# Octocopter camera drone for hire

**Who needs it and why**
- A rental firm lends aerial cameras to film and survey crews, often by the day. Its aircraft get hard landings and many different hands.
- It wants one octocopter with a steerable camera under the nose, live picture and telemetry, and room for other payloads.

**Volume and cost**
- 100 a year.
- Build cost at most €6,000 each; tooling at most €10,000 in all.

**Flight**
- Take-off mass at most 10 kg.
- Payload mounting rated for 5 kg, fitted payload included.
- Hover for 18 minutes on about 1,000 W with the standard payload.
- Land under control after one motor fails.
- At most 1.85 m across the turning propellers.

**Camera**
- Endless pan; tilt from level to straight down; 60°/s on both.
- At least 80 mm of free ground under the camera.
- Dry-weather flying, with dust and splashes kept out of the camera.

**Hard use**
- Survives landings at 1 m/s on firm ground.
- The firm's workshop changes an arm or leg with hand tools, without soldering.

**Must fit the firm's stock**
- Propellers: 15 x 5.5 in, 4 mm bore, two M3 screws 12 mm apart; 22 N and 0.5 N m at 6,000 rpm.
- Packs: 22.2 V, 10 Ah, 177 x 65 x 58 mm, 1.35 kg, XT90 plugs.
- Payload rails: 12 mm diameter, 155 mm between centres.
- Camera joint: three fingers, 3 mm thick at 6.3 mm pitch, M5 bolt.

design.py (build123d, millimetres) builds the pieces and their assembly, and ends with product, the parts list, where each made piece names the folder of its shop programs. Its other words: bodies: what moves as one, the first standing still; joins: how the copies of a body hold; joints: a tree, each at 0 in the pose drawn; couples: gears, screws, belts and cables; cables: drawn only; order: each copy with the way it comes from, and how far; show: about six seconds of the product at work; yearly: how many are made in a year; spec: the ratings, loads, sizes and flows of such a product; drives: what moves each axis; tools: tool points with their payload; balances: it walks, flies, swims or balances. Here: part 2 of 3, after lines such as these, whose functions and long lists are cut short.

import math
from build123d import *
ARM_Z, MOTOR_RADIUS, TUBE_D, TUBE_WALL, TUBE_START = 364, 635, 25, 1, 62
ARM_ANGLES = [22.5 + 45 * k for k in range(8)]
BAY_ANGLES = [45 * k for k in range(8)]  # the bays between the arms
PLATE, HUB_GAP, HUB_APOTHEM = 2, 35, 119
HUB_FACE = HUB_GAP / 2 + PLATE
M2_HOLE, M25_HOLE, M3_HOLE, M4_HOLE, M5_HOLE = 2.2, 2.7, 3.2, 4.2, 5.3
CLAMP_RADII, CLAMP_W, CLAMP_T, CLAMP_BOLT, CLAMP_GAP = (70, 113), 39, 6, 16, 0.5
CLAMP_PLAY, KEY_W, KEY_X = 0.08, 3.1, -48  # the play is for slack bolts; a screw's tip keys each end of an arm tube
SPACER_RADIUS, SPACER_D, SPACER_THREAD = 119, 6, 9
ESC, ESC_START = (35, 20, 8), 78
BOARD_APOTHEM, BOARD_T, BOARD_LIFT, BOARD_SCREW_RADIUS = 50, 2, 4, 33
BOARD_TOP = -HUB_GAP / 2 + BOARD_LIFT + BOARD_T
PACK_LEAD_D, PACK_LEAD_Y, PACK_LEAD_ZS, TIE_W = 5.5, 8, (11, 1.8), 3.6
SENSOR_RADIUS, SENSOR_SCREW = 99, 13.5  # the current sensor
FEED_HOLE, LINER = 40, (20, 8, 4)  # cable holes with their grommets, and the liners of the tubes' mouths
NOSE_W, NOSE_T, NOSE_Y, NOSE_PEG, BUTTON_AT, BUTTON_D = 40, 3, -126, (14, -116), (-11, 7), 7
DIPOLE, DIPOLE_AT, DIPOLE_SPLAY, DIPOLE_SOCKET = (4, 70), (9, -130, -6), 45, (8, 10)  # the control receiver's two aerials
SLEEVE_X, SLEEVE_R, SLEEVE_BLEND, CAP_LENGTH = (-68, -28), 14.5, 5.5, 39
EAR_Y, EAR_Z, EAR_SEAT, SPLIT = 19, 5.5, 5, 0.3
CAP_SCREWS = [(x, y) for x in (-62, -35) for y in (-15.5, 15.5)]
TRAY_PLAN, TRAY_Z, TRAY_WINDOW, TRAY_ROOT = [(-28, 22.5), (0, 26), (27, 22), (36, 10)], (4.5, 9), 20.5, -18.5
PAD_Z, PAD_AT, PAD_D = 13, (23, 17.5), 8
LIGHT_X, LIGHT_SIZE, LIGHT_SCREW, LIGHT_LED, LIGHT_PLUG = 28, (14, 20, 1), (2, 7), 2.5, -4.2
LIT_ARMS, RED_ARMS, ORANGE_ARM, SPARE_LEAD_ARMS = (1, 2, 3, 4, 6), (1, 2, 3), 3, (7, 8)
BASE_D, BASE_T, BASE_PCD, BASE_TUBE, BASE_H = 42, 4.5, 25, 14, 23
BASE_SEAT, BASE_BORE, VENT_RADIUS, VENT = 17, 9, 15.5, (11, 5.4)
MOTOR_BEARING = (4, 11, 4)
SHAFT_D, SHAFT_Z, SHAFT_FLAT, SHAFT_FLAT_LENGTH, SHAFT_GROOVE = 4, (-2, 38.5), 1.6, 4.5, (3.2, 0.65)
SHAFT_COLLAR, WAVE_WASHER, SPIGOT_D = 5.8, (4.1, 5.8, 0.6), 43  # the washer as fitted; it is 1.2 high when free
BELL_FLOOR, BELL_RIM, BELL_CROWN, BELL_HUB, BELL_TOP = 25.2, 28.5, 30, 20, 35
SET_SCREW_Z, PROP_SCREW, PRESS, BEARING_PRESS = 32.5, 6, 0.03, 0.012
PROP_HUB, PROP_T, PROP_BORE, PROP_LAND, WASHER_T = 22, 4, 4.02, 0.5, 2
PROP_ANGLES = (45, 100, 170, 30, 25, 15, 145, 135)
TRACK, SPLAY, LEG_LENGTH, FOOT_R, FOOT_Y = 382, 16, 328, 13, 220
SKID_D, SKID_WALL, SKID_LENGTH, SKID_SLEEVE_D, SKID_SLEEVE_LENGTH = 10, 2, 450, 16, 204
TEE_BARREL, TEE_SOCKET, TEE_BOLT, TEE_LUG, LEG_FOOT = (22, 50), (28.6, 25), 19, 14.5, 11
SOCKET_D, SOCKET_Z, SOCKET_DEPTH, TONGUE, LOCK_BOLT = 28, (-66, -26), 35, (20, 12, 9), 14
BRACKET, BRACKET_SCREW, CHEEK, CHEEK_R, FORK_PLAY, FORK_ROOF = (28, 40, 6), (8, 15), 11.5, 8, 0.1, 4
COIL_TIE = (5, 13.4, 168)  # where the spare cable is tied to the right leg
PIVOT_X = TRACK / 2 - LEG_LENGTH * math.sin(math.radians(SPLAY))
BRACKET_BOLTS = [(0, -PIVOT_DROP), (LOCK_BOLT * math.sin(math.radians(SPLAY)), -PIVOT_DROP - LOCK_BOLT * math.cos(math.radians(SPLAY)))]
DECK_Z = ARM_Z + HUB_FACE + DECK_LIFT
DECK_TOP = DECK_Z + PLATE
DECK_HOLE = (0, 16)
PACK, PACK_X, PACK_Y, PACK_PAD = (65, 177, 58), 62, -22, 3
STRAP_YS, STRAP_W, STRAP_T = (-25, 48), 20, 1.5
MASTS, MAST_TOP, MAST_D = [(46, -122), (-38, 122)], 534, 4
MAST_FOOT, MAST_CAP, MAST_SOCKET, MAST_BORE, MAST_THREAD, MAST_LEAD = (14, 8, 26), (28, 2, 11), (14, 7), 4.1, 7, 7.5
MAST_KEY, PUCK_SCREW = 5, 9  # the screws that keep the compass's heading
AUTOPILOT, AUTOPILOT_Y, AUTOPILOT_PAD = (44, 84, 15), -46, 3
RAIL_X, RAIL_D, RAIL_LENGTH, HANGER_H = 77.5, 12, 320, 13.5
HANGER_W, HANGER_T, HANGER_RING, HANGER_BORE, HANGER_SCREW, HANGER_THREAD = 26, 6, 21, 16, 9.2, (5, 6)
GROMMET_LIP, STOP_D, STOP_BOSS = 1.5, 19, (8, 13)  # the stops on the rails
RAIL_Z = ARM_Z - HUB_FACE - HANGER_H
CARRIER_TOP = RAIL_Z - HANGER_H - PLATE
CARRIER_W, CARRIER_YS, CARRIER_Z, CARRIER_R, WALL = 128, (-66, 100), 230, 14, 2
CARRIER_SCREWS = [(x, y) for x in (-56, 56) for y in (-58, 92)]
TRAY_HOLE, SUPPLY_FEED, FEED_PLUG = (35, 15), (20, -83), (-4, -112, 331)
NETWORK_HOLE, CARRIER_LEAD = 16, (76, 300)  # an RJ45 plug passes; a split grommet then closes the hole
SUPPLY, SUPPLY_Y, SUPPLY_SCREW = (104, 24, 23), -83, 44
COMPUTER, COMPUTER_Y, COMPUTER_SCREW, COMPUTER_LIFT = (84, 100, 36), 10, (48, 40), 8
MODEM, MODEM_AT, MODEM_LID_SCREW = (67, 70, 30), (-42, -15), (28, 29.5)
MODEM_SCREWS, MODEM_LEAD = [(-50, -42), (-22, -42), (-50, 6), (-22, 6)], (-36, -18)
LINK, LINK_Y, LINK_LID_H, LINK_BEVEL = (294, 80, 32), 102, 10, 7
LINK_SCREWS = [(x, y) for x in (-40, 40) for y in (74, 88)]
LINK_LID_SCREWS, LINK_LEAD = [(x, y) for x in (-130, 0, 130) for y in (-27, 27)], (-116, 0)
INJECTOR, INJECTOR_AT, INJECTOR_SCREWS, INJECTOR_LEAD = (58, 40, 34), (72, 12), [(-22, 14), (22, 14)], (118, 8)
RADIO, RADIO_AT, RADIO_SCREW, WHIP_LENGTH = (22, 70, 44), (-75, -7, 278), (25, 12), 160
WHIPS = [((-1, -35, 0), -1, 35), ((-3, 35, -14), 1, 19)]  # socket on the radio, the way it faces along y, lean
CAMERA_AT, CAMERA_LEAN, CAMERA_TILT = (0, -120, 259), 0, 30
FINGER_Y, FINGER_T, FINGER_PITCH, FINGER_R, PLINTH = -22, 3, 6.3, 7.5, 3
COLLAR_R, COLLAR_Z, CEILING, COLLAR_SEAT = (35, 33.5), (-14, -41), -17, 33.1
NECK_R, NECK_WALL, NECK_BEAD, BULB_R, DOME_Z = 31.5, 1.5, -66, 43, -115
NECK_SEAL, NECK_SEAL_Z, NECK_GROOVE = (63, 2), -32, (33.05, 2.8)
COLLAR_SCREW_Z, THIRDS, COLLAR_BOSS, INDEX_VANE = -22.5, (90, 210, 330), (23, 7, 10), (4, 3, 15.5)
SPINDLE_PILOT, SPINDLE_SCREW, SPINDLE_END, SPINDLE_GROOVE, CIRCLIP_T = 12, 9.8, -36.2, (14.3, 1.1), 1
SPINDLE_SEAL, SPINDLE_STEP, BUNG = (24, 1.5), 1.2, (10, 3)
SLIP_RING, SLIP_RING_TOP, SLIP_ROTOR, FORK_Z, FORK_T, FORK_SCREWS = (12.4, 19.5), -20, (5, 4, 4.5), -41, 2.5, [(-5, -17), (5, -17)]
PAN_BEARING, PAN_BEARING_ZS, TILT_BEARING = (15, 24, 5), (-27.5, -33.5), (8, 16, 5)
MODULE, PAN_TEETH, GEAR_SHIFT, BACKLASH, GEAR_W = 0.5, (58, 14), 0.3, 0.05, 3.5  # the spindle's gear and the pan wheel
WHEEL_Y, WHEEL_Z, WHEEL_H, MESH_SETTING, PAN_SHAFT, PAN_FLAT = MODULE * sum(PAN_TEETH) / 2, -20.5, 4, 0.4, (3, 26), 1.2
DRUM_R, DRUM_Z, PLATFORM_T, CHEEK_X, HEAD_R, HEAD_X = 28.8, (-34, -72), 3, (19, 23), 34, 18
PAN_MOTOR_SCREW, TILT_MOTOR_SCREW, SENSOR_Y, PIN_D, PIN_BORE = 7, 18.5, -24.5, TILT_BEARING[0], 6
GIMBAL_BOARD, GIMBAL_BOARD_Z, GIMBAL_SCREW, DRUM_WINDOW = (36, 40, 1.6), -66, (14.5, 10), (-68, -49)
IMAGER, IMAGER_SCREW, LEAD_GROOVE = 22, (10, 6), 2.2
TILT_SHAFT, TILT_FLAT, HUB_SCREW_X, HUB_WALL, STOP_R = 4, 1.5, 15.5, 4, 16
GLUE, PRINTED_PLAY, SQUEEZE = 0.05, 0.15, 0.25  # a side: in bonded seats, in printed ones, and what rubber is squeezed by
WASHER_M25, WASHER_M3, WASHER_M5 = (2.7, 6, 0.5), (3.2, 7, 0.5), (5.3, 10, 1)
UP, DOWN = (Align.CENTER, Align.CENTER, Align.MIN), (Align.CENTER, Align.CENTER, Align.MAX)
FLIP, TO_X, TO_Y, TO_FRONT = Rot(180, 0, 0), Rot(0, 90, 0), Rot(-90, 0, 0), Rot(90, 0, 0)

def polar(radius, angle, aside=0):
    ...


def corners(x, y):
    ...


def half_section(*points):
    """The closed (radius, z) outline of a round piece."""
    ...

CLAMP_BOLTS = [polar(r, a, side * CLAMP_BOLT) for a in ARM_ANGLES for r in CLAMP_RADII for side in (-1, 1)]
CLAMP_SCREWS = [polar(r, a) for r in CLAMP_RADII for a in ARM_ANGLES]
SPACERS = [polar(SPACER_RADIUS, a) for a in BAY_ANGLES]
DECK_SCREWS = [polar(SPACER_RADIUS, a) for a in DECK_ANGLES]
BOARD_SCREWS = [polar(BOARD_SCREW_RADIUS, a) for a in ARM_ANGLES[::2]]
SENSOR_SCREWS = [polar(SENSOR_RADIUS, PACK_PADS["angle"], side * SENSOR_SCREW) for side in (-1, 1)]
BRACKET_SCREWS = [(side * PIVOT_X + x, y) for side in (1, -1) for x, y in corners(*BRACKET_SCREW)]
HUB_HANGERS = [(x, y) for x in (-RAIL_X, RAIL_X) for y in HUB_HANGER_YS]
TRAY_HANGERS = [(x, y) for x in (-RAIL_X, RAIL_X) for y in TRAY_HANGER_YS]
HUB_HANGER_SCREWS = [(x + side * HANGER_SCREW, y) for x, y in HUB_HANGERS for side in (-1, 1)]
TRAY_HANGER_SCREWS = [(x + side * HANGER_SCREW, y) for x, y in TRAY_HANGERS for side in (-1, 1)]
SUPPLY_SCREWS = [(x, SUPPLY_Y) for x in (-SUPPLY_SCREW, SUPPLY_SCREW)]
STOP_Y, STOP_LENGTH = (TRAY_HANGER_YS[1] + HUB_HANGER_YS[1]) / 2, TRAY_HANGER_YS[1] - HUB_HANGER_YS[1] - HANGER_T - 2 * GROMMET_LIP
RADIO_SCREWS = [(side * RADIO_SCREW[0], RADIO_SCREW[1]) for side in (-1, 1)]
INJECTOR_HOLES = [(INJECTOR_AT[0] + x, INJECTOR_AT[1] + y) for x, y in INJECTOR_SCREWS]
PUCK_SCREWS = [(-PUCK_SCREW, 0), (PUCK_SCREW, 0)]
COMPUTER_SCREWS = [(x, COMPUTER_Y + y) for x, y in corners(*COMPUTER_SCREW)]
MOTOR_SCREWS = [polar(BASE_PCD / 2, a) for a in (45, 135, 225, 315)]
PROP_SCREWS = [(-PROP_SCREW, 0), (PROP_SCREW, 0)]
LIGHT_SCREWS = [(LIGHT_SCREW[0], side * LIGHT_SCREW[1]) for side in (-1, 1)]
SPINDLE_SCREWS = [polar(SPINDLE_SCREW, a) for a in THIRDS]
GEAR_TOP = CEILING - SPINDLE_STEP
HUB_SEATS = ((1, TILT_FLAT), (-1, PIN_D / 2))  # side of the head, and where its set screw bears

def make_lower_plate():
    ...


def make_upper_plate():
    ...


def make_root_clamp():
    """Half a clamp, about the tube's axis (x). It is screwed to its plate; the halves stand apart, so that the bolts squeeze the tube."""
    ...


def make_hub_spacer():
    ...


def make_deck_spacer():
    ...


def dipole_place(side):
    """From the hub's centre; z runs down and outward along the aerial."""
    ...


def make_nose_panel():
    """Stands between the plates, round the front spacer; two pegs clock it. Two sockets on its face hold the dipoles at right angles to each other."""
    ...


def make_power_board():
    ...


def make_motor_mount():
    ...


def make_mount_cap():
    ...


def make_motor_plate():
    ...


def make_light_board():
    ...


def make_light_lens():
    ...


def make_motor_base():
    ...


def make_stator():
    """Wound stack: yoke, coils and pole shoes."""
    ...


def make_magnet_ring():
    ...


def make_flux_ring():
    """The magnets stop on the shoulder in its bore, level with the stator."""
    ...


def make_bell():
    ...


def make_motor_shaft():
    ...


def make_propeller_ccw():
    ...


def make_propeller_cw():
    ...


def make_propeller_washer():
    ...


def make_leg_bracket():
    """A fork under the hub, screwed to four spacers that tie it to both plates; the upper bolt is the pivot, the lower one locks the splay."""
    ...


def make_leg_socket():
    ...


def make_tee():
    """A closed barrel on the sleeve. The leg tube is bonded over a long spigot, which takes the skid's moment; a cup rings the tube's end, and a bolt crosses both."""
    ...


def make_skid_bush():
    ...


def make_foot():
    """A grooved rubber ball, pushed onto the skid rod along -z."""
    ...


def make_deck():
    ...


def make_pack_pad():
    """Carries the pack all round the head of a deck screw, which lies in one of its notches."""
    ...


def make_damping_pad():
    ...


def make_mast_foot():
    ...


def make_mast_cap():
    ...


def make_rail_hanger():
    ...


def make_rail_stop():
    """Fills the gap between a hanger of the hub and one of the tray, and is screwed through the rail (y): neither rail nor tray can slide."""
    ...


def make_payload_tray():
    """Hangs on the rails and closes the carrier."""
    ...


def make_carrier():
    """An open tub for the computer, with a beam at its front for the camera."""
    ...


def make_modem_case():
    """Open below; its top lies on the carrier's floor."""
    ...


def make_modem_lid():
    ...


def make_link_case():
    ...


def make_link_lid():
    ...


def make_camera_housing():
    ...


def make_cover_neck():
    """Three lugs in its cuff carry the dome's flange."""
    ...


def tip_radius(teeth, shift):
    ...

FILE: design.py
def gear_outline(teeth, shift):
    """Involute teeth of 20 degrees, one of them on +x."""
    pressure, pitch, tip = math.radians(20), MODULE * teeth / 2, tip_radius(teeth, shift)
    base, root, involute = pitch * math.cos(pressure), tip - 2.25 * MODULE, lambda angle: math.tan(angle) - angle
    thick = MODULE * (math.pi / 2 + 2 * shift * math.tan(pressure)) - BACKLASH
    half = lambda r: math.degrees(thick / 2 / pitch + involute(pressure) - involute(math.acos(min(1, base / r))))
    low = max(base, root)
    with BuildSketch() as tooth:
        with BuildLine():
            for side in (-1, 1):
                ThreePointArc(*[polar(r, side * half(r)) for r in (low, (low + tip) / 2, tip)])
            Polyline(polar(low, -half(low)), polar(root - 0.2, -half(low)), polar(root - 0.2, half(low)), polar(low, half(low)))
            ThreePointArc(polar(tip, -half(tip)), (tip, 0), polar(tip, half(tip)))
        make_face()
    with BuildSketch() as gear:
        Circle(root)
        with PolarLocations(0, teeth):
            add(tooth.sketch)
    return gear.sketch


def spindle_blank(rim):
    """Pilot, seal step, the flange of the gear out to rim, and the bearings' seat; the slip ring stops on the shoulder in its bore."""
    (groove, wide), seat, pilot, step, top = SPINDLE_GROOVE, PAN_BEARING[0] / 2, SPINDLE_PILOT / 2, SPINDLE_SEAL[0] / 2, COLLAR_Z[0]
    shoulder, clip, bore = PAN_BEARING_ZS[0] + PAN_BEARING[2], PAN_BEARING_ZS[1], SLIP_RING[0] / 2 + GLUE
    with BuildPart() as spindle:
        revolve(half_section(
            (BUNG[0] / 2, top), (pilot - 0.3, top), (pilot, top - 0.3), (pilot, CEILING), (step, CEILING), (step, GEAR_TOP), (rim, GEAR_TOP), (rim, GEAR_TOP - GEAR_W),
            (seat + 0.8, GEAR_TOP - GEAR_W), (seat + 0.8, shoulder), (seat, shoulder), (seat, clip), (groove / 2, clip), (groove / 2, clip - wide), (seat, clip - wide),
            (seat, SPINDLE_END + 0.3), (seat - 0.3, SPINDLE_END), (bore + 0.3, SPINDLE_END), (bore, SPINDLE_END + 0.3), (bore, SLIP_RING_TOP), (BUNG[0] / 2, SLIP_RING_TOP)))
    return spindle.part


def make_pan_spindle():
    """The fixed gear is cut on its flange, so that it runs true to the pan bearings."""
    with BuildPart() as spindle:
        extrude(Plane.XY.offset(GEAR_TOP) * gear_outline(PAN_TEETH[0], -GEAR_SHIFT), -GEAR_W)
        Hole(PAN_BEARING[0] / 2)
        add(spindle_blank(SPINDLE_SEAL[0] / 2 + 1))
        with Locations(*SPINDLE_SCREWS):
            Hole(1.25)  # M2.5
    return spindle.part


def rotor_section(play=0):
    """The slip ring's stub, with its two flats."""
    with BuildSketch() as section:
        Circle(SLIP_ROTOR[0] / 2 + play)
        Rectangle(SLIP_ROTOR[1] + 2 * play, 2 * SLIP_ROTOR[0], mode=Mode.INTERSECT)
    return section.sketch


def make_rotor_fork():
    """Turns the slip ring's rotor with the yoke, so that its leads carry no torque. The leads go in through the slit."""
    with BuildPart() as fork:
        with BuildSketch() as plan:
            Circle(5.5)
            with Locations(*FORK_SCREWS):
                Circle(3)
            make_hull(plan.edges())
            with Locations(*FORK_SCREWS):
                Circle(1.2, mode=Mode.SUBTRACT)
            add(rotor_section(PRINTED_PLAY), mode=Mode.SUBTRACT)
            Rectangle(2.2, 6, align=(Align.CENTER, Align.MIN), mode=Mode.SUBTRACT)
        extrude(amount=-FORK_T)
    return fork.part


def make_yoke():
    """Pan platform, a drum that hides motor and board, and two cheeks for the tilt axis. The board's sockets face its two windows."""
    (top, bottom), (inner, outer), seat = DRUM_Z, CHEEK_X, PAN_BEARING[1] / 2 + PRINTED_PLAY
    under, (upper, lower), wide = top - PLATFORM_T, PAN_BEARING_ZS, PAN_BEARING[2]
    with BuildPart() as yoke:
        revolve(half_section(
            (seat + 0.4, upper + wide), (seat + 2.2, upper + wide), (seat + 2.2, top), (DRUM_R, top), (DRUM_R, bottom), (0, bottom), (0, bottom + 3),
            (DRUM_R - 1.2, bottom + 3), (DRUM_R - 1.2, under), (seat, under), (seat, lower + wide), (seat - 1, lower + wide), (seat - 1, upper), (seat, upper),
            (seat, upper + wide - 0.4)))
        with BuildSketch(Plane.XY.offset(bottom)):
            Circle(DRUM_R - 1.2)
            Rectangle(2 * inner, 2 * DRUM_R, mode=Mode.INTERSECT)
        extrude(amount=3, mode=Mode.SUBTRACT)
        for side, (low, high) in ((-1, DRUM_WINDOW), (1, (bottom, under))):
            with Locations((0, side * DRUM_R, low)):
                Box(GIMBAL_BOARD[0], DRUM_R, high - low, align=UP, mode=Mode.SUBTRACT)
        with BuildSketch(Plane.YZ.offset(inner), Plane.YZ.offset(-outer)):
            Polygon((-22, DOME_Z), (22, DOME_Z), (16, bottom), (-16, bottom), align=None)
            with Locations((0, DOME_Z)):
                Circle(23)
        extrude(amount=outer - inner)
        with Locations(Pos(-inner, 0, DOME_Z) * TO_X):
            Cylinder(TILT_BEARING[1] / 2 + 3, TILT_BEARING[2] + 1, align=DOWN)
            with Locations((0, 0, -1)):
                Cylinder(TILT_BEARING[1] / 2 + PRINTED_PLAY, TILT_BEARING[2], align=DOWN, mode=Mode.SUBTRACT)
        with Locations(Pos(0, 0, DOME_Z) * TO_X):
            Hole(5.6)
            Cylinder(TILT_BEARING[1] / 2 - 1.2, outer, align=DOWN, mode=Mode.SUBTRACT)
        with Locations(*[Pos(inner, side * TILT_MOTOR_SCREW, DOME_Z) * TO_X for side in (-1, 1)], Pos(-outer, 0, DOME_Z - STOP_R) * TO_X):
            Cylinder(1.5, outer - inner, align=UP, mode=Mode.SUBTRACT)  # for M2 inserts
        with Locations(*[(x, y, under) for x, y in corners(*GIMBAL_SCREW)]):
            Cylinder(2.5, under - GIMBAL_BOARD_Z - GIMBAL_BOARD[2], align=DOWN)
        with Locations(*[(x, y, GIMBAL_BOARD_Z) for x, y in corners(*GIMBAL_SCREW)]):
            Cylinder(0.85, 8, align=UP, mode=Mode.SUBTRACT)
        with Locations(*[(x, y, FORK_Z) for x, y in FORK_SCREWS]):
            Cylinder(2.5, under - FORK_Z, align=UP)
            Cylinder(0.85, top - FORK_Z, align=UP, mode=Mode.SUBTRACT)
        with BuildSketch(Plane.XY.offset(under)):
            with Locations((0, WHEEL_Y)):
                Circle(tip_radius(PAN_TEETH[1], GEAR_SHIFT) + MESH_SETTING)  # the motor comes in with its wheel on
                with Locations((-PAN_MOTOR_SCREW, 0), (PAN_MOTOR_SCREW, 0)):
                    SlotCenterToCenter(2 * MESH_SETTING, 2.2, rotation=90)  # it slides here to set the backlash
        extrude(amount=upper + wide - under, mode=Mode.SUBTRACT)
        with Locations((0, SENSOR_Y, under)):
            Box(5 + 2 * PRINTED_PLAY, 4 + 2 * PRINTED_PLAY, PLATFORM_T, align=UP, mode=Mode.SUBTRACT)
        with Locations(*[(side * (outer + 2.3), 0, bottom) for side in (-1, 1)]):
            Box(3.6, 9.5, 3, align=UP, mode=Mode.SUBTRACT)  # the plugs of tilt motor and imager pass
    return yoke.part


def make_pan_wheel():
    """A pinion that slides onto the flat of the motor's shaft, up to the flat's end."""
    with BuildPart() as wheel:
        extrude(gear_outline(PAN_TEETH[1], GEAR_SHIFT), WHEEL_H / 2, both=True)
        extrude(d_shaft(PAN_SHAFT[0], PAN_FLAT, 0.02), WHEEL_H, both=True, mode=Mode.SUBTRACT)
    return wheel.part


def make_camera_head():
    """A slice of a ball about the tilt axis (x), with a sleeve for the imager, which looks along -y. Two spokes on its left meet the stop screw."""
    sleeve = IMAGER + 4
    with BuildPart() as head:
        Sphere(HEAD_R)
        Sphere(HEAD_R - 1.6, mode=Mode.SUBTRACT)
        with BuildPart():
            Box(sleeve, 2 * HEAD_R, sleeve)
            with Locations((-HEAD_X + 3, 2.3, -HEAD_R / 2)):
                Box(6, 2, HEAD_R)
            with Locations((-HEAD_X + 3, -HEAD_R / 2, 2.3)):
                Box(6, HEAD_R, 2)
            Sphere(HEAD_R - 0.5, mode=Mode.INTERSECT)
        for side, seat in HUB_SEATS:
            with Locations(Rot(0, 90 * side, 0)):
                Cylinder(seat + HUB_WALL, HEAD_X, align=UP)
        Box(2 * HEAD_X, 3 * HEAD_R, 3 * HEAD_R, mode=Mode.INTERSECT)
        with Locations(Pos(0, -12, 0) * TO_Y):
            Box(IMAGER + 0.4, IMAGER + 0.4, 2 * HEAD_R, align=UP, mode=Mode.SUBTRACT)
            Cylinder(9, HEAD_R, align=DOWN, mode=Mode.SUBTRACT)
        with Locations((-IMAGER / 2, 0, 0)):
            Box(LEAD_GROOVE, 2 * HEAD_R, LEAD_GROOVE, align=(Align.MAX, Align.MIN, Align.CENTER), mode=Mode.SUBTRACT)  # the lead lies here while the imager slides in
        with Locations(TO_X):
            Cylinder(PIN_D / 2 + PRINTED_PLAY, HEAD_X, align=DOWN, mode=Mode.SUBTRACT)
        extrude(Plane.YZ * d_shaft(TILT_SHAFT, TILT_FLAT, PRINTED_PLAY), HEAD_X, mode=Mode.SUBTRACT)
        for side, seat in HUB_SEATS:
            with Locations(Pos(side * HUB_SCREW_X, 0, 0) * TO_Y):
                Cylinder(1.5, seat + HUB_WALL, align=UP, mode=Mode.SUBTRACT)  # for an M2 insert
                with Locations((0, 0, seat + HUB_WALL)):
                    Cylinder(1.8, HEAD_R, align=UP, mode=Mode.SUBTRACT)
        with Locations(*[Pos(0, IMAGER_SCREW[0], side * IMAGER_SCREW[1]) * TO_X for side in (-1, 1)]):
            Cylinder(1.2, HEAD_X, align=UP, mode=Mode.SUBTRACT)
    return head.part


def d_shaft(d, flat, play=0):
    with BuildSketch() as section:
        Circle(d / 2 + play)
        with Locations((flat + 1 + play, 0)):
            Rectangle(2, d, mode=Mode.SUBTRACT)
    return section.sketch


def make_tilt_pin():
    """Hollow, and wide enough for the imager's plug; z runs outward from the middle of the head."""
    seat, start, end = PIN_D / 2, IMAGER / 2 + LEAD_GROOVE, CHEEK_X[0] + 1 + TILT_BEARING[2]
    with BuildPart() as pin:
        revolve(half_section((PIN_BORE / 2, start), (seat - 0.3, start), (seat, start + 0.3), (seat, end), (seat + 0.9, end), (seat + 0.9, end + 1), (PIN_BORE / 2, end + 1)))
    return pin.part


def make_gimbal_board():
    with BuildPart() as board:
        with BuildSketch():
            Rectangle(*GIMBAL_BOARD[:2])
            with Locations(*corners(*GIMBAL_SCREW)):
                Circle(1.2, mode=Mode.SUBTRACT)
        extrude(amount=GIMBAL_BOARD[2])
    return board.part


# ---------------------------------------------------------------- bought parts

def make_tube(d, length, wall=TUBE_WALL):
    with BuildPart() as tube:
        Cylinder(d / 2, length, align=UP)
        if wall:
            Hole(d / 2 - wall)
    return tube.part


def make_arm_tube():
    """Along x. A notch at the root and a hole at the tip, cut in one jig, key it to hub and mount, so that the motor stands upright."""
    with BuildPart() as tube:
        with Locations(Pos(TUBE_START, 0, 0) * TO_X):
            add(make_tube(TUBE_D, ARM_LENGTH))
        chamfer(tube.edges().filter_by(GeomType.CIRCLE).group_by(SortBy.RADIUS)[-1].sort_by(Axis.X)[0], 0.5)
        with BuildSketch():
            with Locations((TUBE_START, 0)):
                SlotCenterToCenter(2 * (CLAMP_RADII[0] - TUBE_START), KEY_W)
            with Locations((MOTOR_RADIUS + KEY_X, 0)):
                Circle(KEY_W / 2)
        extrude(amount=TUBE_D, mode=Mode.SUBTRACT)
    return tube.part


def make_tube_liner():
    """Open toward -x, where the key screw comes in."""
    bore, length, gap = LINER
    with BuildPart() as liner:
        add(make_washer(bore, TUBE_D - 2 * TUBE_WALL + 2 * SQUEEZE, length))
        Box(TUBE_D, gap, length, align=(Align.MAX, Align.CENTER, Align.MIN), mode=Mode.SUBTRACT)
    return liner.part


def make_drilled_tube(d, length, *holes):
    """With cross holes for M3, along x."""
    with BuildPart() as tube:
        add(make_tube(d, length))
        with Locations(*[Pos(0, 0, z) * TO_X for z in holes]):
            Hole(M3_HOLE / 2)
    return tube.part


def make_case(size, radius):
    """A cased unit, standing on z = 0."""
    with BuildPart() as case:
        Box(*size, align=UP)
        fillet(case.edges().filter_by(Axis.Z), radius)
        chamfer(case.edges().group_by(Axis.Z)[-1], min(radius / 3, 1))
    return case.part


def make_cap_screw(d, length):
    head, key = {2: (3.8, 1.5), 2.5: (4.5, 2), 3: (5.5, 2.5), 4: (7, 3), 5: (8.5, 4)}[d]
    with BuildPart() as screw:
        Cylinder(d / 2, length, align=DOWN)
        Cylinder(head / 2, d, align=UP)
        with BuildSketch(Plane.XY.offset(d)):
            RegularPolygon(key / 2, 6, major_radius=False)
        extrude(amount=-0.55 * d, mode=Mode.SUBTRACT)
    return screw.part


def make_button_screw(d, length):
    head, high, key = {2.5: (4.7, 1.4, 1.5), 3: (5.7, 1.65, 2)}[d]
    with BuildPart() as screw:
        revolve(half_section((0, -length), (d / 2, -length), (d / 2, 0), (head / 2, 0), (head / 2, 0.3 * high), (0.26 * head, high), (0, high)))
        with BuildSketch(Plane.XY.offset(high)):
            RegularPolygon(key / 2, 6, major_radius=False)
        extrude(amount=-0.65 * high, mode=Mode.SUBTRACT)
    return screw.part


def make_tapping_screw(d, length):
    head, high = {2.2: (4.2, 1.8), 2.9: (5.5, 2.4)}[d]
    with BuildPart() as screw:
        revolve(half_section((0, -length), (0.1 * d, -length), (d / 2, 0.8 * d - length), (d / 2, 0), (head / 2, 0), (head / 2, 0.6 * high), (head / 3, high), (0, high)))
        with Locations((0, 0, high), Pos(0, 0, high) * Rot(0, 0, 90)):
            Box(d, d / 4, high / 2, align=DOWN, mode=Mode.SUBTRACT)
    return screw.part


def make_set_screw(d, length):
    point, key = {2: (0.24, 0.9), 3: (0.35, 1.5)}[d]
    with BuildPart() as screw:
        Cylinder(d / 2, length, align=DOWN)
        chamfer(screw.edges().sort_by(Axis.Z)[0], point)
        with BuildSketch():
            RegularPolygon(key / 2, 6, major_radius=False)
        extrude(amount=-length / 3, mode=Mode.SUBTRACT)
    return screw.part


def make_washer(bore, outside, thick):
    return make_tube(outside, thick, (outside - bore) / 2)


def make_lock_nut(d):
    flats, body, high = {3: (5.5, 2.4, 4), 4: (7, 3.2, 5), 5: (8, 4.7, 6.2)}[d]
    with BuildPart() as nut:
        with BuildSketch():
            RegularPolygon(flats / 2, 6, major_radius=False)
        extrude(amount=body)
        Cylinder(0.46 * flats, high, align=UP)
        Hole(d / 2)
    return nut.part


def make_insert(d, length):
    with BuildPart() as insert:
        Cylinder(d / 2 + 0.5, length, align=DOWN)
        Hole(d / 2)
    return insert.part


def make_inner_ring(bore, outside, width):
    with BuildPart() as ring:
        Cylinder(bore / 2 + (outside - bore) / 6.2, width, align=UP)
        Hole(bore / 2)
        chamfer(ring.edges().filter_by(GeomType.CIRCLE).group_by(SortBy.RADIUS)[0], 0.15)
    return ring.part


def make_outer_ring(bore, outside, width):
    inner, shield = bore / 2 + (outside - bore) / 6.2 + 0.2, outside / 2 - (outside - bore) / 7
    with BuildPart() as ring:
        revolve(half_section((inner, 0.3), (shield, 0.3), (shield, 0), (outside / 2, 0), (outside / 2, width), (shield, width), (shield, width - 0.3), (inner, width - 0.3)))
        chamfer(ring.edges().filter_by(GeomType.CIRCLE).group_by(SortBy.RADIUS)[-1], 0.15)
    return ring.part


def make_e_clip(groove, outside, thick):
    """DIN 6799, open toward +x."""
    with BuildPart() as clip:
        with BuildSketch():
            Circle(outside / 2)
            Circle(groove / 2, mode=Mode.SUBTRACT)
            Rectangle(outside, 0.85 * groove, align=(Align.MIN, Align.CENTER), mode=Mode.SUBTRACT)
        extrude(amount=thick)
    return clip.part


def make_circlip():
    """DIN 471, open toward +x."""
    groove = SPINDLE_GROOVE[0] / 2
    with BuildPart() as clip:
        with BuildSketch():
            with Locations((-0.5, 0)):
                Circle(groove + 1.7)
            with Locations((groove + 1.4, -2), (groove + 1.4, 2)):
                Circle(1.6)
                Circle(0.75, mode=Mode.SUBTRACT)
            Circle(groove, mode=Mode.SUBTRACT)
            Rectangle(2 * groove, 1, align=(Align.MIN, Align.CENTER), mode=Mode.SUBTRACT)
        extrude(amount=CIRCLIP_T)
    return clip.part


def make_o_ring(bore, cord):
    with BuildPart() as ring:
        Torus((bore + cord) / 2, cord / 2)
    return ring.part


def make_grommet(inside, hole, thick):
    bore, seat, lip, half, end = inside / 2, hole / 2, hole / 2 + 1, thick / 2, thick / 2 + GROMMET_LIP
    with BuildPart() as grommet:
        revolve(half_section((bore, -end), (lip, -end), (lip, -half), (seat, -half), (seat, half), (lip, half), (lip, end), (bore, end)))
    return grommet.part


def make_bung():
    """Seals the spindle's bore round the camera's two leads."""
    with BuildPart() as bung:
        Cylinder(BUNG[0] / 2 + SQUEEZE, BUNG[1], align=DOWN)
        Cylinder(SPINDLE_PILOT / 2 + 0.4, 1, align=UP)
        with BuildSketch():
            SlotOverall(3.4, 1.7)
        extrude(amount=BUNG[1], both=True, mode=Mode.SUBTRACT)
    return bung.part


def make_cable_tie(*strands):
    """Drawn round circles (x, y, diameter); its head lies by the last."""
    with BuildPart() as tie:
        for band, mode in ((1, Mode.ADD), (0, Mode.SUBTRACT)):
            with BuildSketch() as loop:
                for x, y, d in strands:
                    with Locations((x, y)):
                        Circle(d / 2 + band)
                make_hull(loop.edges())
                if band:
                    with Locations((x, y + d / 2 + 1.5)):
                        Rectangle(5, 3)
            extrude(amount=TIE_W, mode=mode)
    return tie.part


def make_wire_sleeve():
    """Lines the slot through which the three phases reach the stator."""
    with BuildPart() as sleeve:
        with BuildSketch():
            for wall, mode in ((GLUE, Mode.ADD), (1, Mode.SUBTRACT)):
                SlotOverall(VENT[0] - 2 * wall, VENT[1] - 2 * wall, rotation=90, mode=mode)
        extrude(amount=PLATE + BASE_T + 0.5)
    return sleeve.part


def make_rail_cap():
    with BuildPart() as cap:
        revolve(half_section((0, 0), (RAIL_D / 2 - SQUEEZE, 0), (RAIL_D / 2 - SQUEEZE, -10), (7.2, -10), (7.2, 1), (6, 2), (0, 2)))
    return cap.part


def make_pack():
    with BuildPart() as pack:
        Box(*PACK, align=UP)
        fillet(pack.edges(), 4)
    return pack.part


def make_strap():
    """Round pack and deck, with its buckle on the outer side (+x)."""
    low, high = -PACK_PAD - PLATE, PACK[2]
    with BuildPart() as strap:
        with BuildSketch(Plane.XZ):
            with Locations((0, (low + high) / 2)):
                RectangleRounded(PACK[0] + 2 * STRAP_T, high - low + 2 * STRAP_T, 3)
            with Locations((PACK[0] / 2 + STRAP_T + 1, 0.6 * high)):
                RectangleRounded(4, 22, 1.5)
            with Locations((0, (low + high) / 2)):
                Rectangle(PACK[0], high - low, mode=Mode.SUBTRACT)
        extrude(amount=STRAP_W / 2, both=True)
    return strap.part


def make_xt90():
    """Plug and socket, mated, along z."""
    with BuildPart() as plug:
        with BuildSketch() as section:
            Rectangle(22, 11)
            chamfer(section.vertices().group_by(Axis.X)[-1], 3)
        extrude(amount=26, both=True)
        chamfer(plug.edges().group_by(Axis.Z)[0] + plug.edges().group_by(Axis.Z)[-1], 2)
        with Locations(*[(0, y, z) for y in (-5.5, 5.5) for z in (-12, -8, 0, 8, 12)]):
            Box(14, 1, 1.5, mode=Mode.SUBTRACT)
    return plug.part


def make_current_sensor():
    with BuildPart() as sensor:
        Box(8, 31, 12.5, align=DOWN)
        with Locations((0, 0, -6.5)):
            Box(8, 23, 7, mode=Mode.SUBTRACT)
        with Locations((0, -SENSOR_SCREW), (0, SENSOR_SCREW)):
            Cylinder(1, 4, align=DOWN, mode=Mode.SUBTRACT)
    return sensor.part


def make_arming_button():
    with BuildPart() as button:
        revolve(half_section((0, -14), (2.9, -14), (2.9, -7), (BUTTON_D / 2, -7), (BUTTON_D / 2, 0), (4.5, 0), (4.5, 1.2), (2.5, 1.2), (2.5, 2.5), (0, 2.5)))
    return button.part


def make_button_nut():
    with BuildPart() as nut:
        with BuildSketch():
            RegularPolygon(4.5, 6, major_radius=False, rotation=30)
            Circle(BUTTON_D / 2, mode=Mode.SUBTRACT)
        extrude(amount=2)
    return nut.part


def make_tie_mount():
    with BuildPart() as mount:
        Box(19, 19, 1.5, align=UP)
        Box(9, 9, 4.5, align=UP)
        with Locations((0, 0, 1.5), Pos(0, 0, 1.5) * Rot(0, 0, 90)):
            Box(9, 4.5, 1.8, align=UP, mode=Mode.SUBTRACT)
    return mount.part


def make_gnss_receiver():
    with BuildPart() as puck:
        Cylinder(31, 15, align=UP)
        fillet(puck.edges().filter_by(GeomType.CIRCLE), 5)
        with Locations(*PUCK_SCREWS):
            Cylinder(1, 4, align=UP, mode=Mode.SUBTRACT)
    return puck.part


def make_injector():
    with BuildPart() as injector:
        add(make_case(INJECTOR, 3))
        with Locations(*[(x, -y) for x, y in INJECTOR_SCREWS]):
            Cylinder(1.5, 6, align=UP, mode=Mode.SUBTRACT)
    return injector.part


def make_supply():
    with BuildPart() as supply:
        Box(*SUPPLY, align=DOWN)
        fillet(supply.edges().filter_by(Axis.Z), 3)
        with Locations((-SUPPLY_SCREW, 0), (SUPPLY_SCREW, 0)):
            Cylinder(1.5, 6, align=DOWN, mode=Mode.SUBTRACT)
    return supply.part


def make_computer():
    with BuildPart() as computer:
        Box(*COMPUTER, align=UP)
        Box(2 * COMPUTER_SCREW[0] + 10, COMPUTER[1], 2, align=UP)
        with Locations((0, 0, COMPUTER[2])):
            with GridLocations(8, 1, 7, 1):
                Box(5, COMPUTER[1] - 20, 8, align=DOWN, mode=Mode.SUBTRACT)
        with Locations(*corners(*COMPUTER_SCREW)):
            Hole(1.7)
    return computer.part


def make_radio():
    with BuildPart() as radio:
        Box(*RADIO)
        fillet(radio.edges().filter_by(Axis.Y), 2)
        for at, way, _ in WHIPS:
            with Locations(Pos(at) * Rot(-90 * way, 0, 0)):
                Cylinder(3.175, 8, align=UP)  # SMA socket, 1/4-36
        with Locations(*[Pos(RADIO[0] / 2, y, z) * TO_X for y, z in RADIO_SCREWS]):
            Cylinder(1.5, 6, align=DOWN, mode=Mode.SUBTRACT)
    return radio.part


def make_whip():
    """SMA nut along z, an elbow, and the whip along -y."""
    with BuildPart() as whip:
        with BuildSketch(Plane.XY.offset(2)):
            RegularPolygon(4, 6, major_radius=False)
        extrude(amount=8)
        with Locations((0, 0, 10)):
            Cylinder(4.5, 11, align=UP)
        with Locations(Pos(0, 0, 16) * TO_FRONT):
            Cone(4, 3, 70, align=UP)
            Cylinder(2, WHIP_LENGTH, align=UP)
        Cylinder(3.175, 8, align=UP, mode=Mode.SUBTRACT)
    return whip.part


def make_pan_motor():
    with BuildPart() as motor:
        Cylinder(10, 22, align=DOWN)
        Cylinder(3, 1.5, align=UP)
        Cylinder(PAN_SHAFT[0] / 2 + 0.1, 20, mode=Mode.SUBTRACT)
        with Locations((-PAN_MOTOR_SCREW, 0), (PAN_MOTOR_SCREW, 0)):
            Cylinder(1, 4, align=DOWN, mode=Mode.SUBTRACT)
    return motor.part


def make_pan_shaft():
    """About the middle of its wheel."""
    d, length = PAN_SHAFT
    with BuildPart() as shaft:
        extrude(d_shaft(d, PAN_FLAT), WHEEL_H / 2, both=True)
        with Locations((0, 0, -WHEEL_H / 2)):
            Cylinder(d / 2, length - WHEEL_H, align=DOWN)
    return shaft.part


def make_slip_ring():
    d, length = SLIP_RING
    with BuildPart() as capsule:
        Cylinder(d / 2, length, align=DOWN)
        with Locations((0, 0, -length)):
            Cylinder(SLIP_ROTOR[0] / 2 + 0.1, length - 3, align=UP, mode=Mode.SUBTRACT)
    return capsule.part


def make_slip_rotor():
    (d, _, stub), length = SLIP_ROTOR, SLIP_RING[1]
    with BuildPart() as rotor:
        with Locations((0, 0, -length)):
            Cylinder(d / 2, length - 3.1, align=UP)
        extrude(Plane.XY.offset(-length) * rotor_section(), -stub)
    return rotor.part


def make_tilt_motor():
    with BuildPart() as motor:
        with BuildSketch():
            SlotCenterToCenter(2 * TILT_MOTOR_SCREW, 7, rotation=90)
            with Locations((0, -TILT_MOTOR_SCREW), (0, TILT_MOTOR_SCREW)):
                Circle(1.1, mode=Mode.SUBTRACT)
        extrude(amount=1.5)
        Cylinder(14, 13, align=UP)
        Cylinder(5.5, 1.5, align=DOWN)
        Cylinder(2.1, 22, mode=Mode.SUBTRACT)
    return motor.part


def make_tilt_shaft():
    with BuildPart() as shaft:
        extrude(Plane.YZ.offset(IMAGER / 2 + 1) * d_shaft(TILT_SHAFT, TILT_FLAT), HEAD_X - IMAGER / 2 - 1)
        with Locations(Pos(HEAD_X, 0, 0) * TO_X):
            Cylinder(TILT_SHAFT / 2, 15, align=UP)
    return shaft.part


def make_imager():
    with BuildPart() as imager:
        with Locations(Pos(0, -12, 0) * TO_Y):
            Box(IMAGER, IMAGER, 28, align=UP)
            Cylinder(8.5, 20, align=DOWN)
        with Locations(Pos(0, -32, 0) * TO_Y):
            Cone(7, 4, 2, align=UP, mode=Mode.SUBTRACT)
        with Locations(*[Pos(IMAGER / 2, IMAGER_SCREW[0], side * IMAGER_SCREW[1]) * TO_X for side in (-1, 1)]):
            Cylinder(1, 4, align=DOWN, mode=Mode.SUBTRACT)
    return imager.part


# ---------------------------------------------------------------- places

HUB = Pos(0, 0, ARM_Z)
ARMS = [HUB * Rot(0, 0, a) for a in ARM_ANGLES]
BAYS = [HUB * Rot(0, 0, a) for a in BAY_ANGLES]
TIPS = [arm * Pos(MOTOR_RADIUS, 0, 0) for arm in ARMS]
MOTORS = [tip * Pos(0, 0, PAD_Z + PLATE) for tip in TIPS]
ROTORS = [motor * Rot(0, 0, turned - a) for motor, turned, a in zip(MOTORS, PROP_ANGLES, ARM_ANGLES)]
LIGHTS = [TIPS[k - 1] * Pos(LIGHT_X, 0, TRAY_Z[0]) * FLIP for k in LIT_ARMS]
BLACK_TIPS = [tip for k, tip in enumerate(TIPS, 1) if k != ORANGE_ARM]
LEGS = [Rot(0, 0, a) * Pos(TRACK / 2, 0, FOOT_R) * Rot(0, -SPLAY, 0) for a in (0, 180)]
TEE_BOLTS = [leg * Pos(0, 0, TEE_BOLT) * TO_X for leg in LEGS]
BRACKETS = [Rot(0, 0, a) * Pos(PIVOT_X, 0, ARM_Z - HUB_FACE) for a in (0, 180)]
SKID_ENDS = [leg * way for leg in LEGS for way in (TO_Y, TO_FRONT)]
PACKS = [Pos(side * PACK_X, PACK_Y, DECK_TOP + PACK_PAD) for side in (-1, 1)]
PLUGS = [Pos(5, -150, 400) * Rot(0, 120, 0), Pos(126, -94, 347) * FLIP]
RADIO_SOCKETS = [Pos(RADIO_AT) * Pos(at) * Rot(0, lean, 0) * Rot(-90 * way, 0, 90 + 90 * way) for at, way, lean in WHIPS]
BALANCE_PLUGS = [Pos(-40, -132, 428) * Rot(0, 140, 0), Pos(86, -120, 416) * Rot(0, 150, 0)]
SPARE_PLUG, PIGTAIL_PLUG = (-27, 0, -72), Pos(-12, -10, 120) * Rot(0, 165, 0)
MODEM_PLUG, FERRITE = Pos(-94, 10, 190) * Rot(0, 217, 0), Pos(98, 88, 119) * Rot(0, 105, 0)
MODEM_TOP, LINK_TOP = Pos(*MODEM_AT, CARRIER_Z), Pos(0, LINK_Y, CARRIER_Z)
DIPOLES = [HUB * dipole_place(side) for side in (-1, 1)]
RAIL_STOPS = [Pos(side * RAIL_X, y, RAIL_Z) * Rot(0, 0, 90 - 90 * side) for side in (-1, 1) for y in (-STOP_Y, STOP_Y)]
CAMERA = Pos(CAMERA_AT) * Rot(0, -CAMERA_LEAN, 0)
WHEEL = CAMERA * Pos(0, WHEEL_Y, WHEEL_Z) * Rot(0, 0, -90)
TILT_AXIS = CAMERA * Pos(0, 0, DOME_Z)
HEAD = TILT_AXIS * Rot(CAMERA_TILT, 0, 0)
HUB_SCREWS = [HEAD * Pos(side * HUB_SCREW_X, seat + HUB_WALL, 0) * TO_Y for side, seat in HUB_SEATS]
STOP_SCREW = TILT_AXIS * Pos(-CHEEK_X[1], 0, -STOP_R) * Rot(0, -90, 0)
COLLAR_SCREWS = [CAMERA * Rot(0, 0, a) * Pos(COLLAR_SEAT, 0, COLLAR_SCREW_Z) * TO_X for a in THIRDS]
TILT_BEARING_AT = TILT_AXIS * Pos(-CHEEK_X[0] - 1, 0, 0) * Rot(0, -90, 0)
MOTOR_BEARING_ZS = (0, BASE_H - MOTOR_BEARING[2])
MAST_START = DECK_TOP + MAST_FOOT[2] - MAST_SOCKET[0]
MAST_LENGTH = MAST_TOP - MAST_CAP[2] + MAST_SOCKET[1] - MAST_START
ARM_LENGTH = MOTOR_RADIUS + SLEEVE_X[1] - TUBE_START
LEG_TUBE_LENGTH = LEG_LENGTH + SOCKET_Z[0] + SOCKET_DEPTH - LEG_FOOT
KNUCKLE = FINGER_PITCH + FINGER_T / 2

if __name__ == "__main__":
    root_clamp, hub_spacer, deck_spacer, hanger = make_root_clamp(), make_hub_spacer(), make_deck_spacer(), make_rail_hanger()
    arm_tube, mount, mount_cap, motor_plate = make_arm_tube(), make_motor_mount(), make_mount_cap(), make_motor_plate()
    base, stator, magnets, flux_ring, bell, shaft = make_motor_base(), make_stator(), make_magnet_ring(), make_flux_ring(), make_bell(), make_motor_shaft()
    inner_ring, outer_ring, shaft_clip, set_screw = make_inner_ring(*MOTOR_BEARING), make_outer_ring(*MOTOR_BEARING), make_e_clip(SHAFT_GROOVE[0], 7, 0.6), make_set_screw(3, 6)
    propeller_cw, propeller_ccw, washer, light_board, lens = make_propeller_cw(), make_propeller_ccw(), make_propeller_washer(), make_light_board(), make_light_lens()
    bracket, socket, tee, bush, foot = make_leg_bracket(), make_leg_socket(), make_tee(), make_skid_bush(), make_foot()

    leg_tube, skid_sleeve, skid_rod = make_drilled_tube(TUBE_D, LEG_TUBE_LENGTH, TEE_BOLT - LEG_FOOT), make_tube(SKID_SLEEVE_D, SKID_SLEEVE_LENGTH), make_tube(SKID_D, SKID_LENGTH, SKID_WALL)
    pack, pack_pad, strap, xt90, controller = make_pack(), make_pack_pad(), make_strap(), make_xt90(), make_case(ESC, 2)
    balance_plug, small_plug = make_case((20, 6, 16), 1), make_case((12, 6, 7), 1)
    mast_foot, mast_rod, mast_cap, tie_mount, whip = make_mast_foot(), make_tube(MAST_D, MAST_LENGTH, 0), make_mast_cap(), make_tie_mount(), make_whip()
    rail, rail_cap, rail_stop = make_drilled_tube(RAIL_D, RAIL_LENGTH, RAIL_LENGTH / 2 - STOP_Y, RAIL_LENGTH / 2 + STOP_Y), make_rail_cap(), make_rail_stop()
    board_spacer, wire_sleeve, wave_washer, dipole = make_tube(6, BOARD_LIFT, 1.4), make_wire_sleeve(), make_washer(*WAVE_WASHER), make_tube(*DIPOLE, 0)
    grommet, feed_grommet = make_grommet(RAIL_D - 2 * SQUEEZE, HANGER_BORE, HANGER_T), make_grommet(FEED_HOLE - 3, FEED_HOLE, PLATE)
    liner, hub_screw, network_grommet, stop_screw = make_tube_liner(), make_set_screw(2, HUB_WALL), make_grommet(5, NETWORK_HOLE, WALL), make_tapping_screw(2.9, 22)
    washer_m25, washer_m3, washer_m5 = (make_washer(*size) for size in (WASHER_M25, WASHER_M3, WASHER_M5))
    pan_inner, pan_outer, insert_m3, insert_m2 = make_inner_ring(*PAN_BEARING), make_outer_ring(*PAN_BEARING), make_insert(3, 4), make_insert(2, 3)
    m2x5, m25x10, m3x8, m3x14, m3x35, m3x45, m4x30 = (make_cap_screw(*size) for size in ((2, 5), (2.5, 10), (3, 8), (3, 14), (3, 35), (3, 45), (4, 30)))
    button_m25x6, button_m3x6, button_m3x8, button_m3x10, button_m3x12 = (make_button_screw(*size) for size in ((2.5, 6), (3, 6), (3, 8), (3, 10), (3, 12)))
    button_m3x16, tapping, small_tapping, nut_m3, nut_m4 = make_button_screw(3, 16), make_tapping_screw(2.9, 9.5), make_tapping_screw(2.2, 6.5), make_lock_nut(3), make_lock_nut(4)
    collar_screw = make_tapping_screw(2.2, 9.5)
    assembly = Compound(children=[
        HUB * Pos(0, 0, -HUB_FACE) * make_lower_plate(),  # Lower plate-1
        HUB * Pos(0, 0, HUB_GAP / 2) * make_upper_plate(),  # Upper plate-1
        *[arm * Pos(r, 0, 0) * half * root_clamp for half in (FLIP, Location()) for arm in ARMS for r in CLAMP_RADII],  # Root clamp
        *[HUB * Pos(x, y, HUB_FACE) * m3x45 for x, y in CLAMP_BOLTS],  # Clamp bolt
        *[HUB * Pos(x, y, -HUB_FACE) * FLIP * nut_m3 for x, y in CLAMP_BOLTS],  # Clamp nut
        *[HUB * Pos(x, y, -HUB_FACE) * FLIP * button_m3x6 for x, y in CLAMP_SCREWS],  # Clamp screw
        *[HUB * Pos(x, y, HUB_FACE) * button_m3x6 for x, y in CLAMP_SCREWS[len(ARMS):]],  # Clamp screw
        *[HUB * Pos(x, y, HUB_FACE) * button_m3x10 for x, y in CLAMP_SCREWS[:len(ARMS)]],  # Root key screw
        *[HUB * Pos(x, y, -HUB_GAP / 2) * hub_spacer for x, y in SPACERS + BRACKET_SCREWS],  # Hub spacer
        *[HUB * Pos(x, y, -HUB_FACE) * FLIP * button_m3x8 for x, y in SPACERS],  # Spacer screw
        *[HUB * Pos(x, y, HUB_FACE) * button_m3x8 for x, y in SPACERS[::2] + BRACKET_SCREWS],  # Spacer screw
        HUB * Pos(0, 0, -HUB_GAP / 2) * make_nose_panel(),  # Nose panel-1
        HUB * Pos(BUTTON_AT[0], NOSE_Y, BUTTON_AT[1]) * TO_FRONT * make_arming_button(),  # Arming switch-1
        HUB * Pos(BUTTON_AT[0], NOSE_Y + NOSE_T, BUTTON_AT[1]) * TO_Y * make_button_nut(),  # Switch nut-1
        HUB * Pos(8, NOSE_Y, BUTTON_AT[1]) * TO_FRONT * tie_mount,  # Tie mount-1
        *[place * Pos(0, 0, 2) * dipole for place in DIPOLES],  # Control antenna
        *[HUB * Pos(x, y, -HUB_GAP / 2) * board_spacer for x, y in BOARD_SCREWS],  # Board spacer
        HUB * Pos(0, 0, BOARD_TOP - BOARD_T) * make_power_board(),  # Power board-1
        *[HUB * Pos(x, y, BOARD_TOP) * m3x14 for x, y in BOARD_SCREWS],  # Board screw
        *[HUB * Pos(x, y, -HUB_FACE) * FLIP * nut_m3 for x, y in BOARD_SCREWS],  # Board nut
        *[bay * Pos(ESC_START + ESC[0] / 2, 0, -HUB_GAP / 2) * controller for bay in BAYS],  # Motor controller
        BAYS[7] * Pos(SENSOR_RADIUS, 0, HUB_GAP / 2) * make_current_sensor(),  # Current sensor-1
        *[HUB * Pos(x, y, HUB_FACE) * m2x5 for x, y in SENSOR_SCREWS],  # Sensor screw
        BAYS[7] * Pos(SPACER_RADIUS - SPACER_D / 2 - TIE_W, 0, 0) * TO_X * make_cable_tie(*[(-z, side * PACK_LEAD_Y, PACK_LEAD_D) for z in PACK_LEAD_ZS for side in (-1, 1)]),  # Lead tie-1
        HUB * Pos(0, 0, PLATE / 2 - HUB_FACE) * feed_grommet,  # Feed grommet-1
        *[arm * arm_tube for arm in ARMS],  # Arm tube
        *[arm * Pos(r, 0, 0) * TO_X * liner for arm in ARMS for r in (TUBE_START, TUBE_START + ARM_LENGTH - LINER[1])],  # Tube liner
        *[tip * mount for tip in BLACK_TIPS],  # Motor mount
        TIPS[ORANGE_ARM - 1] * mount,  # Orange motor mount-1
        *[tip * FLIP * mount_cap for tip in BLACK_TIPS],  # Mount cap
        TIPS[ORANGE_ARM - 1] * FLIP * mount_cap,  # Orange mount cap-1
        *[tip * Pos(x, y, EAR_SEAT) * m25x10 for tip in TIPS for x, y in CAP_SCREWS],  # Cap screw
        *[tip * Pos(KEY_X, 0, SLEEVE_R) * button_m3x6 for tip in TIPS],  # Mount key screw
        *[tip * Pos(0, 0, PAD_Z) * motor_plate for tip in TIPS],  # Motor plate
        *[motor * Pos(x, y) * m3x8 for motor in MOTORS for x, y in corners(*PAD_AT)],  # Plate screw
        *[motor * Pos(x, y, -PLATE) * FLIP * button_m3x6 for motor in MOTORS for x, y in MOTOR_SCREWS],  # Motor screw
        *[motor * base for motor in MOTORS],  # Motor base
        *[motor * Pos(-VENT_RADIUS, 0, -PLATE) * wire_sleeve for motor in MOTORS],  # Wire sleeve
        *[motor * stator for motor in MOTORS],  # Stator
        *[motor * Pos(0, 0, z) * outer_ring for motor in MOTORS for z in MOTOR_BEARING_ZS],  # Motor bearing outer
        *[rotor * Pos(0, 0, z) * inner_ring for rotor in ROTORS for z in MOTOR_BEARING_ZS],  # Motor bearing inner
        *[rotor * shaft for rotor in ROTORS],  # Motor shaft
        *[rotor * FLIP * shaft_clip for rotor in ROTORS],  # Shaft clip
        *[rotor * Pos(0, 0, BASE_H) * wave_washer for rotor in ROTORS],  # Wave washer
        *[rotor * bell for rotor in ROTORS],  # Bell
        *[rotor * Pos(0, SHAFT_FLAT + 6, SET_SCREW_Z) * TO_Y * set_screw for rotor in ROTORS],  # Set screw
        *[rotor * flux_ring for rotor in ROTORS],  # Flux ring
        *[rotor * magnets for rotor in ROTORS],  # Magnet ring
        *[rotor * Pos(0, 0, BELL_TOP) * propeller_cw for rotor in ROTORS[1::2]],  # Propeller CW
        *[rotor * Pos(0, 0, BELL_TOP) * propeller_ccw for rotor in ROTORS[::2]],  # Propeller CCW
        *[rotor * Pos(0, 0, BELL_TOP + PROP_T) * washer for rotor in ROTORS],  # Propeller washer
        *[rotor * Pos(x, y, BELL_TOP + PROP_T + WASHER_T) * button_m3x12 for rotor in ROTORS for x, y in PROP_SCREWS],  # Propeller screw
        *[light * light_board for light in LIGHTS],  # Light board
        *[light * Pos(x, y, LIGHT_SIZE[2]) * m2x5 for light in LIGHTS for x, y in LIGHT_SCREWS],  # Light screw
        *[light * Pos(LIGHT_LED, 0, LIGHT_SIZE[2]) * lens for light in LIGHTS[:len(RED_ARMS)]],  # Red lens
        *[light * Pos(LIGHT_LED, 0, LIGHT_SIZE[2]) * lens for light in LIGHTS[len(RED_ARMS):]],  # Green lens
        *[place * bracket for place in BRACKETS],  # Leg bracket
        *[HUB * Pos(x, y, -HUB_FACE - BRACKET[2]) * FLIP * m3x14 for x, y in BRACKET_SCREWS],  # Bracket screw
        *[leg * Pos(0, 0, LEG_LENGTH) * socket for leg in LEGS],  # Leg socket
        *[place * Pos(x, -CHEEK, z) * TO_FRONT * m4x30 for place in BRACKETS for x, z in BRACKET_BOLTS],  # Leg bolt
        *[place * Pos(x, CHEEK, z) * TO_Y * nut_m4 for place in BRACKETS for x, z in BRACKET_BOLTS],  # Leg nut
        *[leg * Pos(0, 0, LEG_FOOT) * leg_tube for leg in LEGS],  # Leg tube
        *[leg * tee for leg in LEGS],  # Tee
        *[bolt * face * Pos(0, 0, TEE_LUG) * washer_m3 for face in (Location(), FLIP) for bolt in TEE_BOLTS],  # Tee washer
        *[bolt * Pos(0, 0, TEE_LUG + WASHER_M3[2]) * m3x35 for bolt in TEE_BOLTS],  # Tee bolt
        *[bolt * FLIP * Pos(0, 0, TEE_LUG + WASHER_M3[2]) * nut_m3 for bolt in TEE_BOLTS],  # Tee nut
        LEGS[0] * Pos(0, 0, COIL_TIE[2] - TIE_W / 2) * make_cable_tie((0, 0, TUBE_D), (*COIL_TIE[:2], 3.5)),  # Coil tie-1
        *[leg * TO_Y * Pos(0, 0, -SKID_SLEEVE_LENGTH / 2) * skid_sleeve for leg in LEGS],  # Skid sleeve
        *[leg * TO_Y * Pos(0, 0, -SKID_LENGTH / 2) * skid_rod for leg in LEGS],  # Skid rod
        *[end * Pos(0, 0, SKID_SLEEVE_LENGTH / 2) * bush for end in SKID_ENDS],  # Skid bush
        *[end * Pos(0, 0, FOOT_Y) * foot for end in SKID_ENDS],  # Foot
        *[HUB * Pos(x, y, HUB_FACE) * deck_spacer for x, y in DECK_SCREWS],  # Deck spacer
        Pos(0, 0, DECK_Z) * make_deck(),  # Deck-1
        Pos(*DECK_HOLE, DECK_Z + PLATE / 2) * feed_grommet,  # Feed grommet-2
        *[Pos(x, y, DECK_TOP) * button_m3x16 for x, y in DECK_SCREWS],  # Deck screw
        *[Pos(side * PACK_X, 0, DECK_TOP) * pack_pad for side in (-1, 1)],  # Pack pad
        *[place * pack for place in PACKS],  # Battery pack
        *[Pos(side * PACK_X, y, DECK_TOP + PACK_PAD) * Rot(0, 0, 90 - 90 * side) * strap for side in (-1, 1) for y in STRAP_YS],  # Strap
        *[place * xt90 for place in PLUGS],  # Battery plug
        *[place * balance_plug for place in BALANCE_PLUGS],  # Balance plug
        *[TIPS[k - 1] * Pos(SPARE_PLUG) * small_plug for k in SPARE_LEAD_ARMS],  # Spare plug
        Pos(0, AUTOPILOT_Y, DECK_TOP) * make_damping_pad(),  # Damping pad-1
        Pos(0, AUTOPILOT_Y, DECK_TOP + AUTOPILOT_PAD) * make_case(AUTOPILOT, 5),  # Flight controller-1
        Pos(5, -116, DECK_TOP) * make_case((40, 22, 9), 2),  # Control receiver-1
        *[Pos(x, y, DECK_TOP) * mast_foot for x, y in MASTS],  # Mast foot
        *[Pos(x, y, DECK_Z) * FLIP * button_m3x8 for x, y in MASTS],  # Mast screw
        *[Pos(x + MAST_KEY, y, DECK_Z) * FLIP * m2x5 for x, y in MASTS],  # Mast key screw
        *[Pos(x, y, MAST_START) * mast_rod for x, y in MASTS],  # Mast rod
        *[Pos(x, y, MAST_TOP) * mast_cap for x, y in MASTS],  # Mast cap
        Pos(*MASTS[0], MAST_TOP) * make_case((17, 17, 3), 3),  # Mast antenna-1
        Pos(*MASTS[1], MAST_TOP) * make_gnss_receiver(),  # Position receiver-1
        *[Pos(*MASTS[1], MAST_TOP - MAST_CAP[1]) * Pos(x, y) * FLIP * m2x5 for x, y in PUCK_SCREWS],  # Receiver screw
        *[HUB * Pos(x, y, -HUB_FACE) * Rot(0, 180, 0) * hanger for x, y in HUB_HANGERS],  # Rail hanger
        *[Pos(x, y, CARRIER_TOP + PLATE) * hanger for x, y in TRAY_HANGERS],  # Rail hanger
        *[HUB * Pos(x, y, -HUB_GAP / 2) * button_m3x6 for x, y in HUB_HANGER_SCREWS],  # Hanger screw
        *[Pos(x, y, CARRIER_TOP) * FLIP * button_m3x6 for x, y in TRAY_HANGER_SCREWS],  # Hanger screw
        *[Pos(x, y, RAIL_Z) * TO_Y * grommet for x, y in HUB_HANGERS + TRAY_HANGERS],  # Grommet
        *[Pos(x, -RAIL_LENGTH / 2, RAIL_Z) * TO_Y * rail for x in (-RAIL_X, RAIL_X)],  # Rail
        *[Pos(x, 0, RAIL_Z) * way * Pos(0, 0, RAIL_LENGTH / 2) * rail_cap for way in (TO_Y, TO_FRONT) for x in (-RAIL_X, RAIL_X)],  # Rail cap
        *[place * rail_stop for place in RAIL_STOPS],  # Rail stop
        *[place * Pos(STOP_D / 2, 0, 0) * TO_X * stop_screw for place in RAIL_STOPS],  # Rail screw
        Pos(FEED_PLUG) * TO_X * Pos(0, 0, -12) * make_case((5.2, 10.2, 24), 1),  # Payload plug-1
        Pos(0, 0, CARRIER_TOP) * make_payload_tray(),  # Payload tray-1
        Pos(0, SUPPLY_Y, CARRIER_TOP) * make_supply(),  # Payload supply-1
        Pos(-24, SUPPLY_Y - SUPPLY[1] / 2, CARRIER_TOP - SUPPLY[2] / 2) * TO_FRONT * tie_mount,  # Tie mount-2
        *[Pos(x, y, CARRIER_TOP + PLATE) * button_m3x6 for x, y in CARRIER_SCREWS + SUPPLY_SCREWS],  # Tray screw
        make_carrier(),  # Carrier-1
        *[Pos(x, y, CARRIER_TOP) * insert_m3 for x, y in CARRIER_SCREWS],  # Carrier insert
        Pos(0, COMPUTER_Y, CARRIER_Z + WALL + COMPUTER_LIFT) * make_computer(),  # Payload computer-1
        *[Pos(x, y, CARRIER_Z + WALL + COMPUTER_LIFT + 2) * tapping for x, y in COMPUTER_SCREWS],  # Computer screw
        *[Pos(x, y, CARRIER_Z + WALL) * tapping for x, y in MODEM_SCREWS + LINK_SCREWS],  # Floor screw
        MODEM_TOP * make_modem_case(),  # Modem case-1
        MODEM_TOP * Pos(0, 0, -MODEM[2]) * make_modem_lid(),  # Modem lid-1
        MODEM_TOP * Pos(-2, 0, WALL + 1.5 - MODEM[2]) * make_case((42, 44, 13), 2),  # Modem-1
        *[MODEM_TOP * Pos(x, y, -MODEM[2]) * FLIP * tapping for x, y in corners(*MODEM_LID_SCREW)],  # Modem screw
        LINK_TOP * make_link_case(),  # Link case-1
        LINK_TOP * make_link_lid(),  # Link lid-1
        LINK_TOP * Pos(0, 0, WALL - LINK[2]) * make_case((200, 42, 14), 2),  # Video link-1
        *[LINK_TOP * Pos(x, y, -LINK_LID_H - WALL) * FLIP * tapping for x, y in LINK_LID_SCREWS],  # Link screw
        LINK_TOP * Pos(*INJECTOR_AT, -LINK[2]) * FLIP * make_injector(),  # Link injector-1
        *[LINK_TOP * Pos(x, y, WALL - LINK[2]) * button_m3x6 for x, y in INJECTOR_HOLES],  # Injector screw
        Pos((WALL - CARRIER_W) / 2, *CARRIER_LEAD) * TO_X * network_grommet,  # Network grommet-1
        LINK_TOP * Pos(*LINK_LEAD, -WALL / 2) * network_grommet,  # Network grommet-2
        LINK_TOP * Pos(*INJECTOR_LEAD, WALL / 2 - LINK[2]) * make_grommet(3.5, NETWORK_HOLE, WALL),  # Injector grommet-1
        Pos(RADIO_AT) * make_radio(),  # Telemetry radio-1
        *[Pos(RADIO_AT) * Pos(RADIO[0] / 2 + WALL, y, z) * TO_X * button_m3x6 for y, z in RADIO_SCREWS],  # Radio screw
        *[place * whip for place in RADIO_SOCKETS],  # Whip antenna
        MODEM_PLUG * make_case((10, 6, 26), 1.5),  # Modem plug-1
        PIGTAIL_PLUG * make_tube(6, 9, 0),  # Pigtail plug-1
        FERRITE * make_case((15, 15, 32), 6),  # Ferrite-1
        CAMERA * make_camera_housing(),  # Camera housing-1
        *[CAMERA * Pos(0, FINGER_Y, 0) * face * Pos(0, 0, KNUCKLE) * washer_m5 for face in (TO_FRONT, TO_Y)],  # Knuckle washer
        CAMERA * Pos(0, FINGER_Y - KNUCKLE - WASHER_M5[2], 0) * TO_FRONT * make_cap_screw(5, 25),  # Knuckle bolt-1
        CAMERA * Pos(0, FINGER_Y + KNUCKLE + WASHER_M5[2], 0) * TO_Y * make_lock_nut(5),  # Knuckle nut-1
        CAMERA * Pos(0, 0, NECK_SEAL_Z) * make_o_ring(*NECK_SEAL),  # Neck seal-1
        CAMERA * make_cover_neck(),  # Cover neck-1
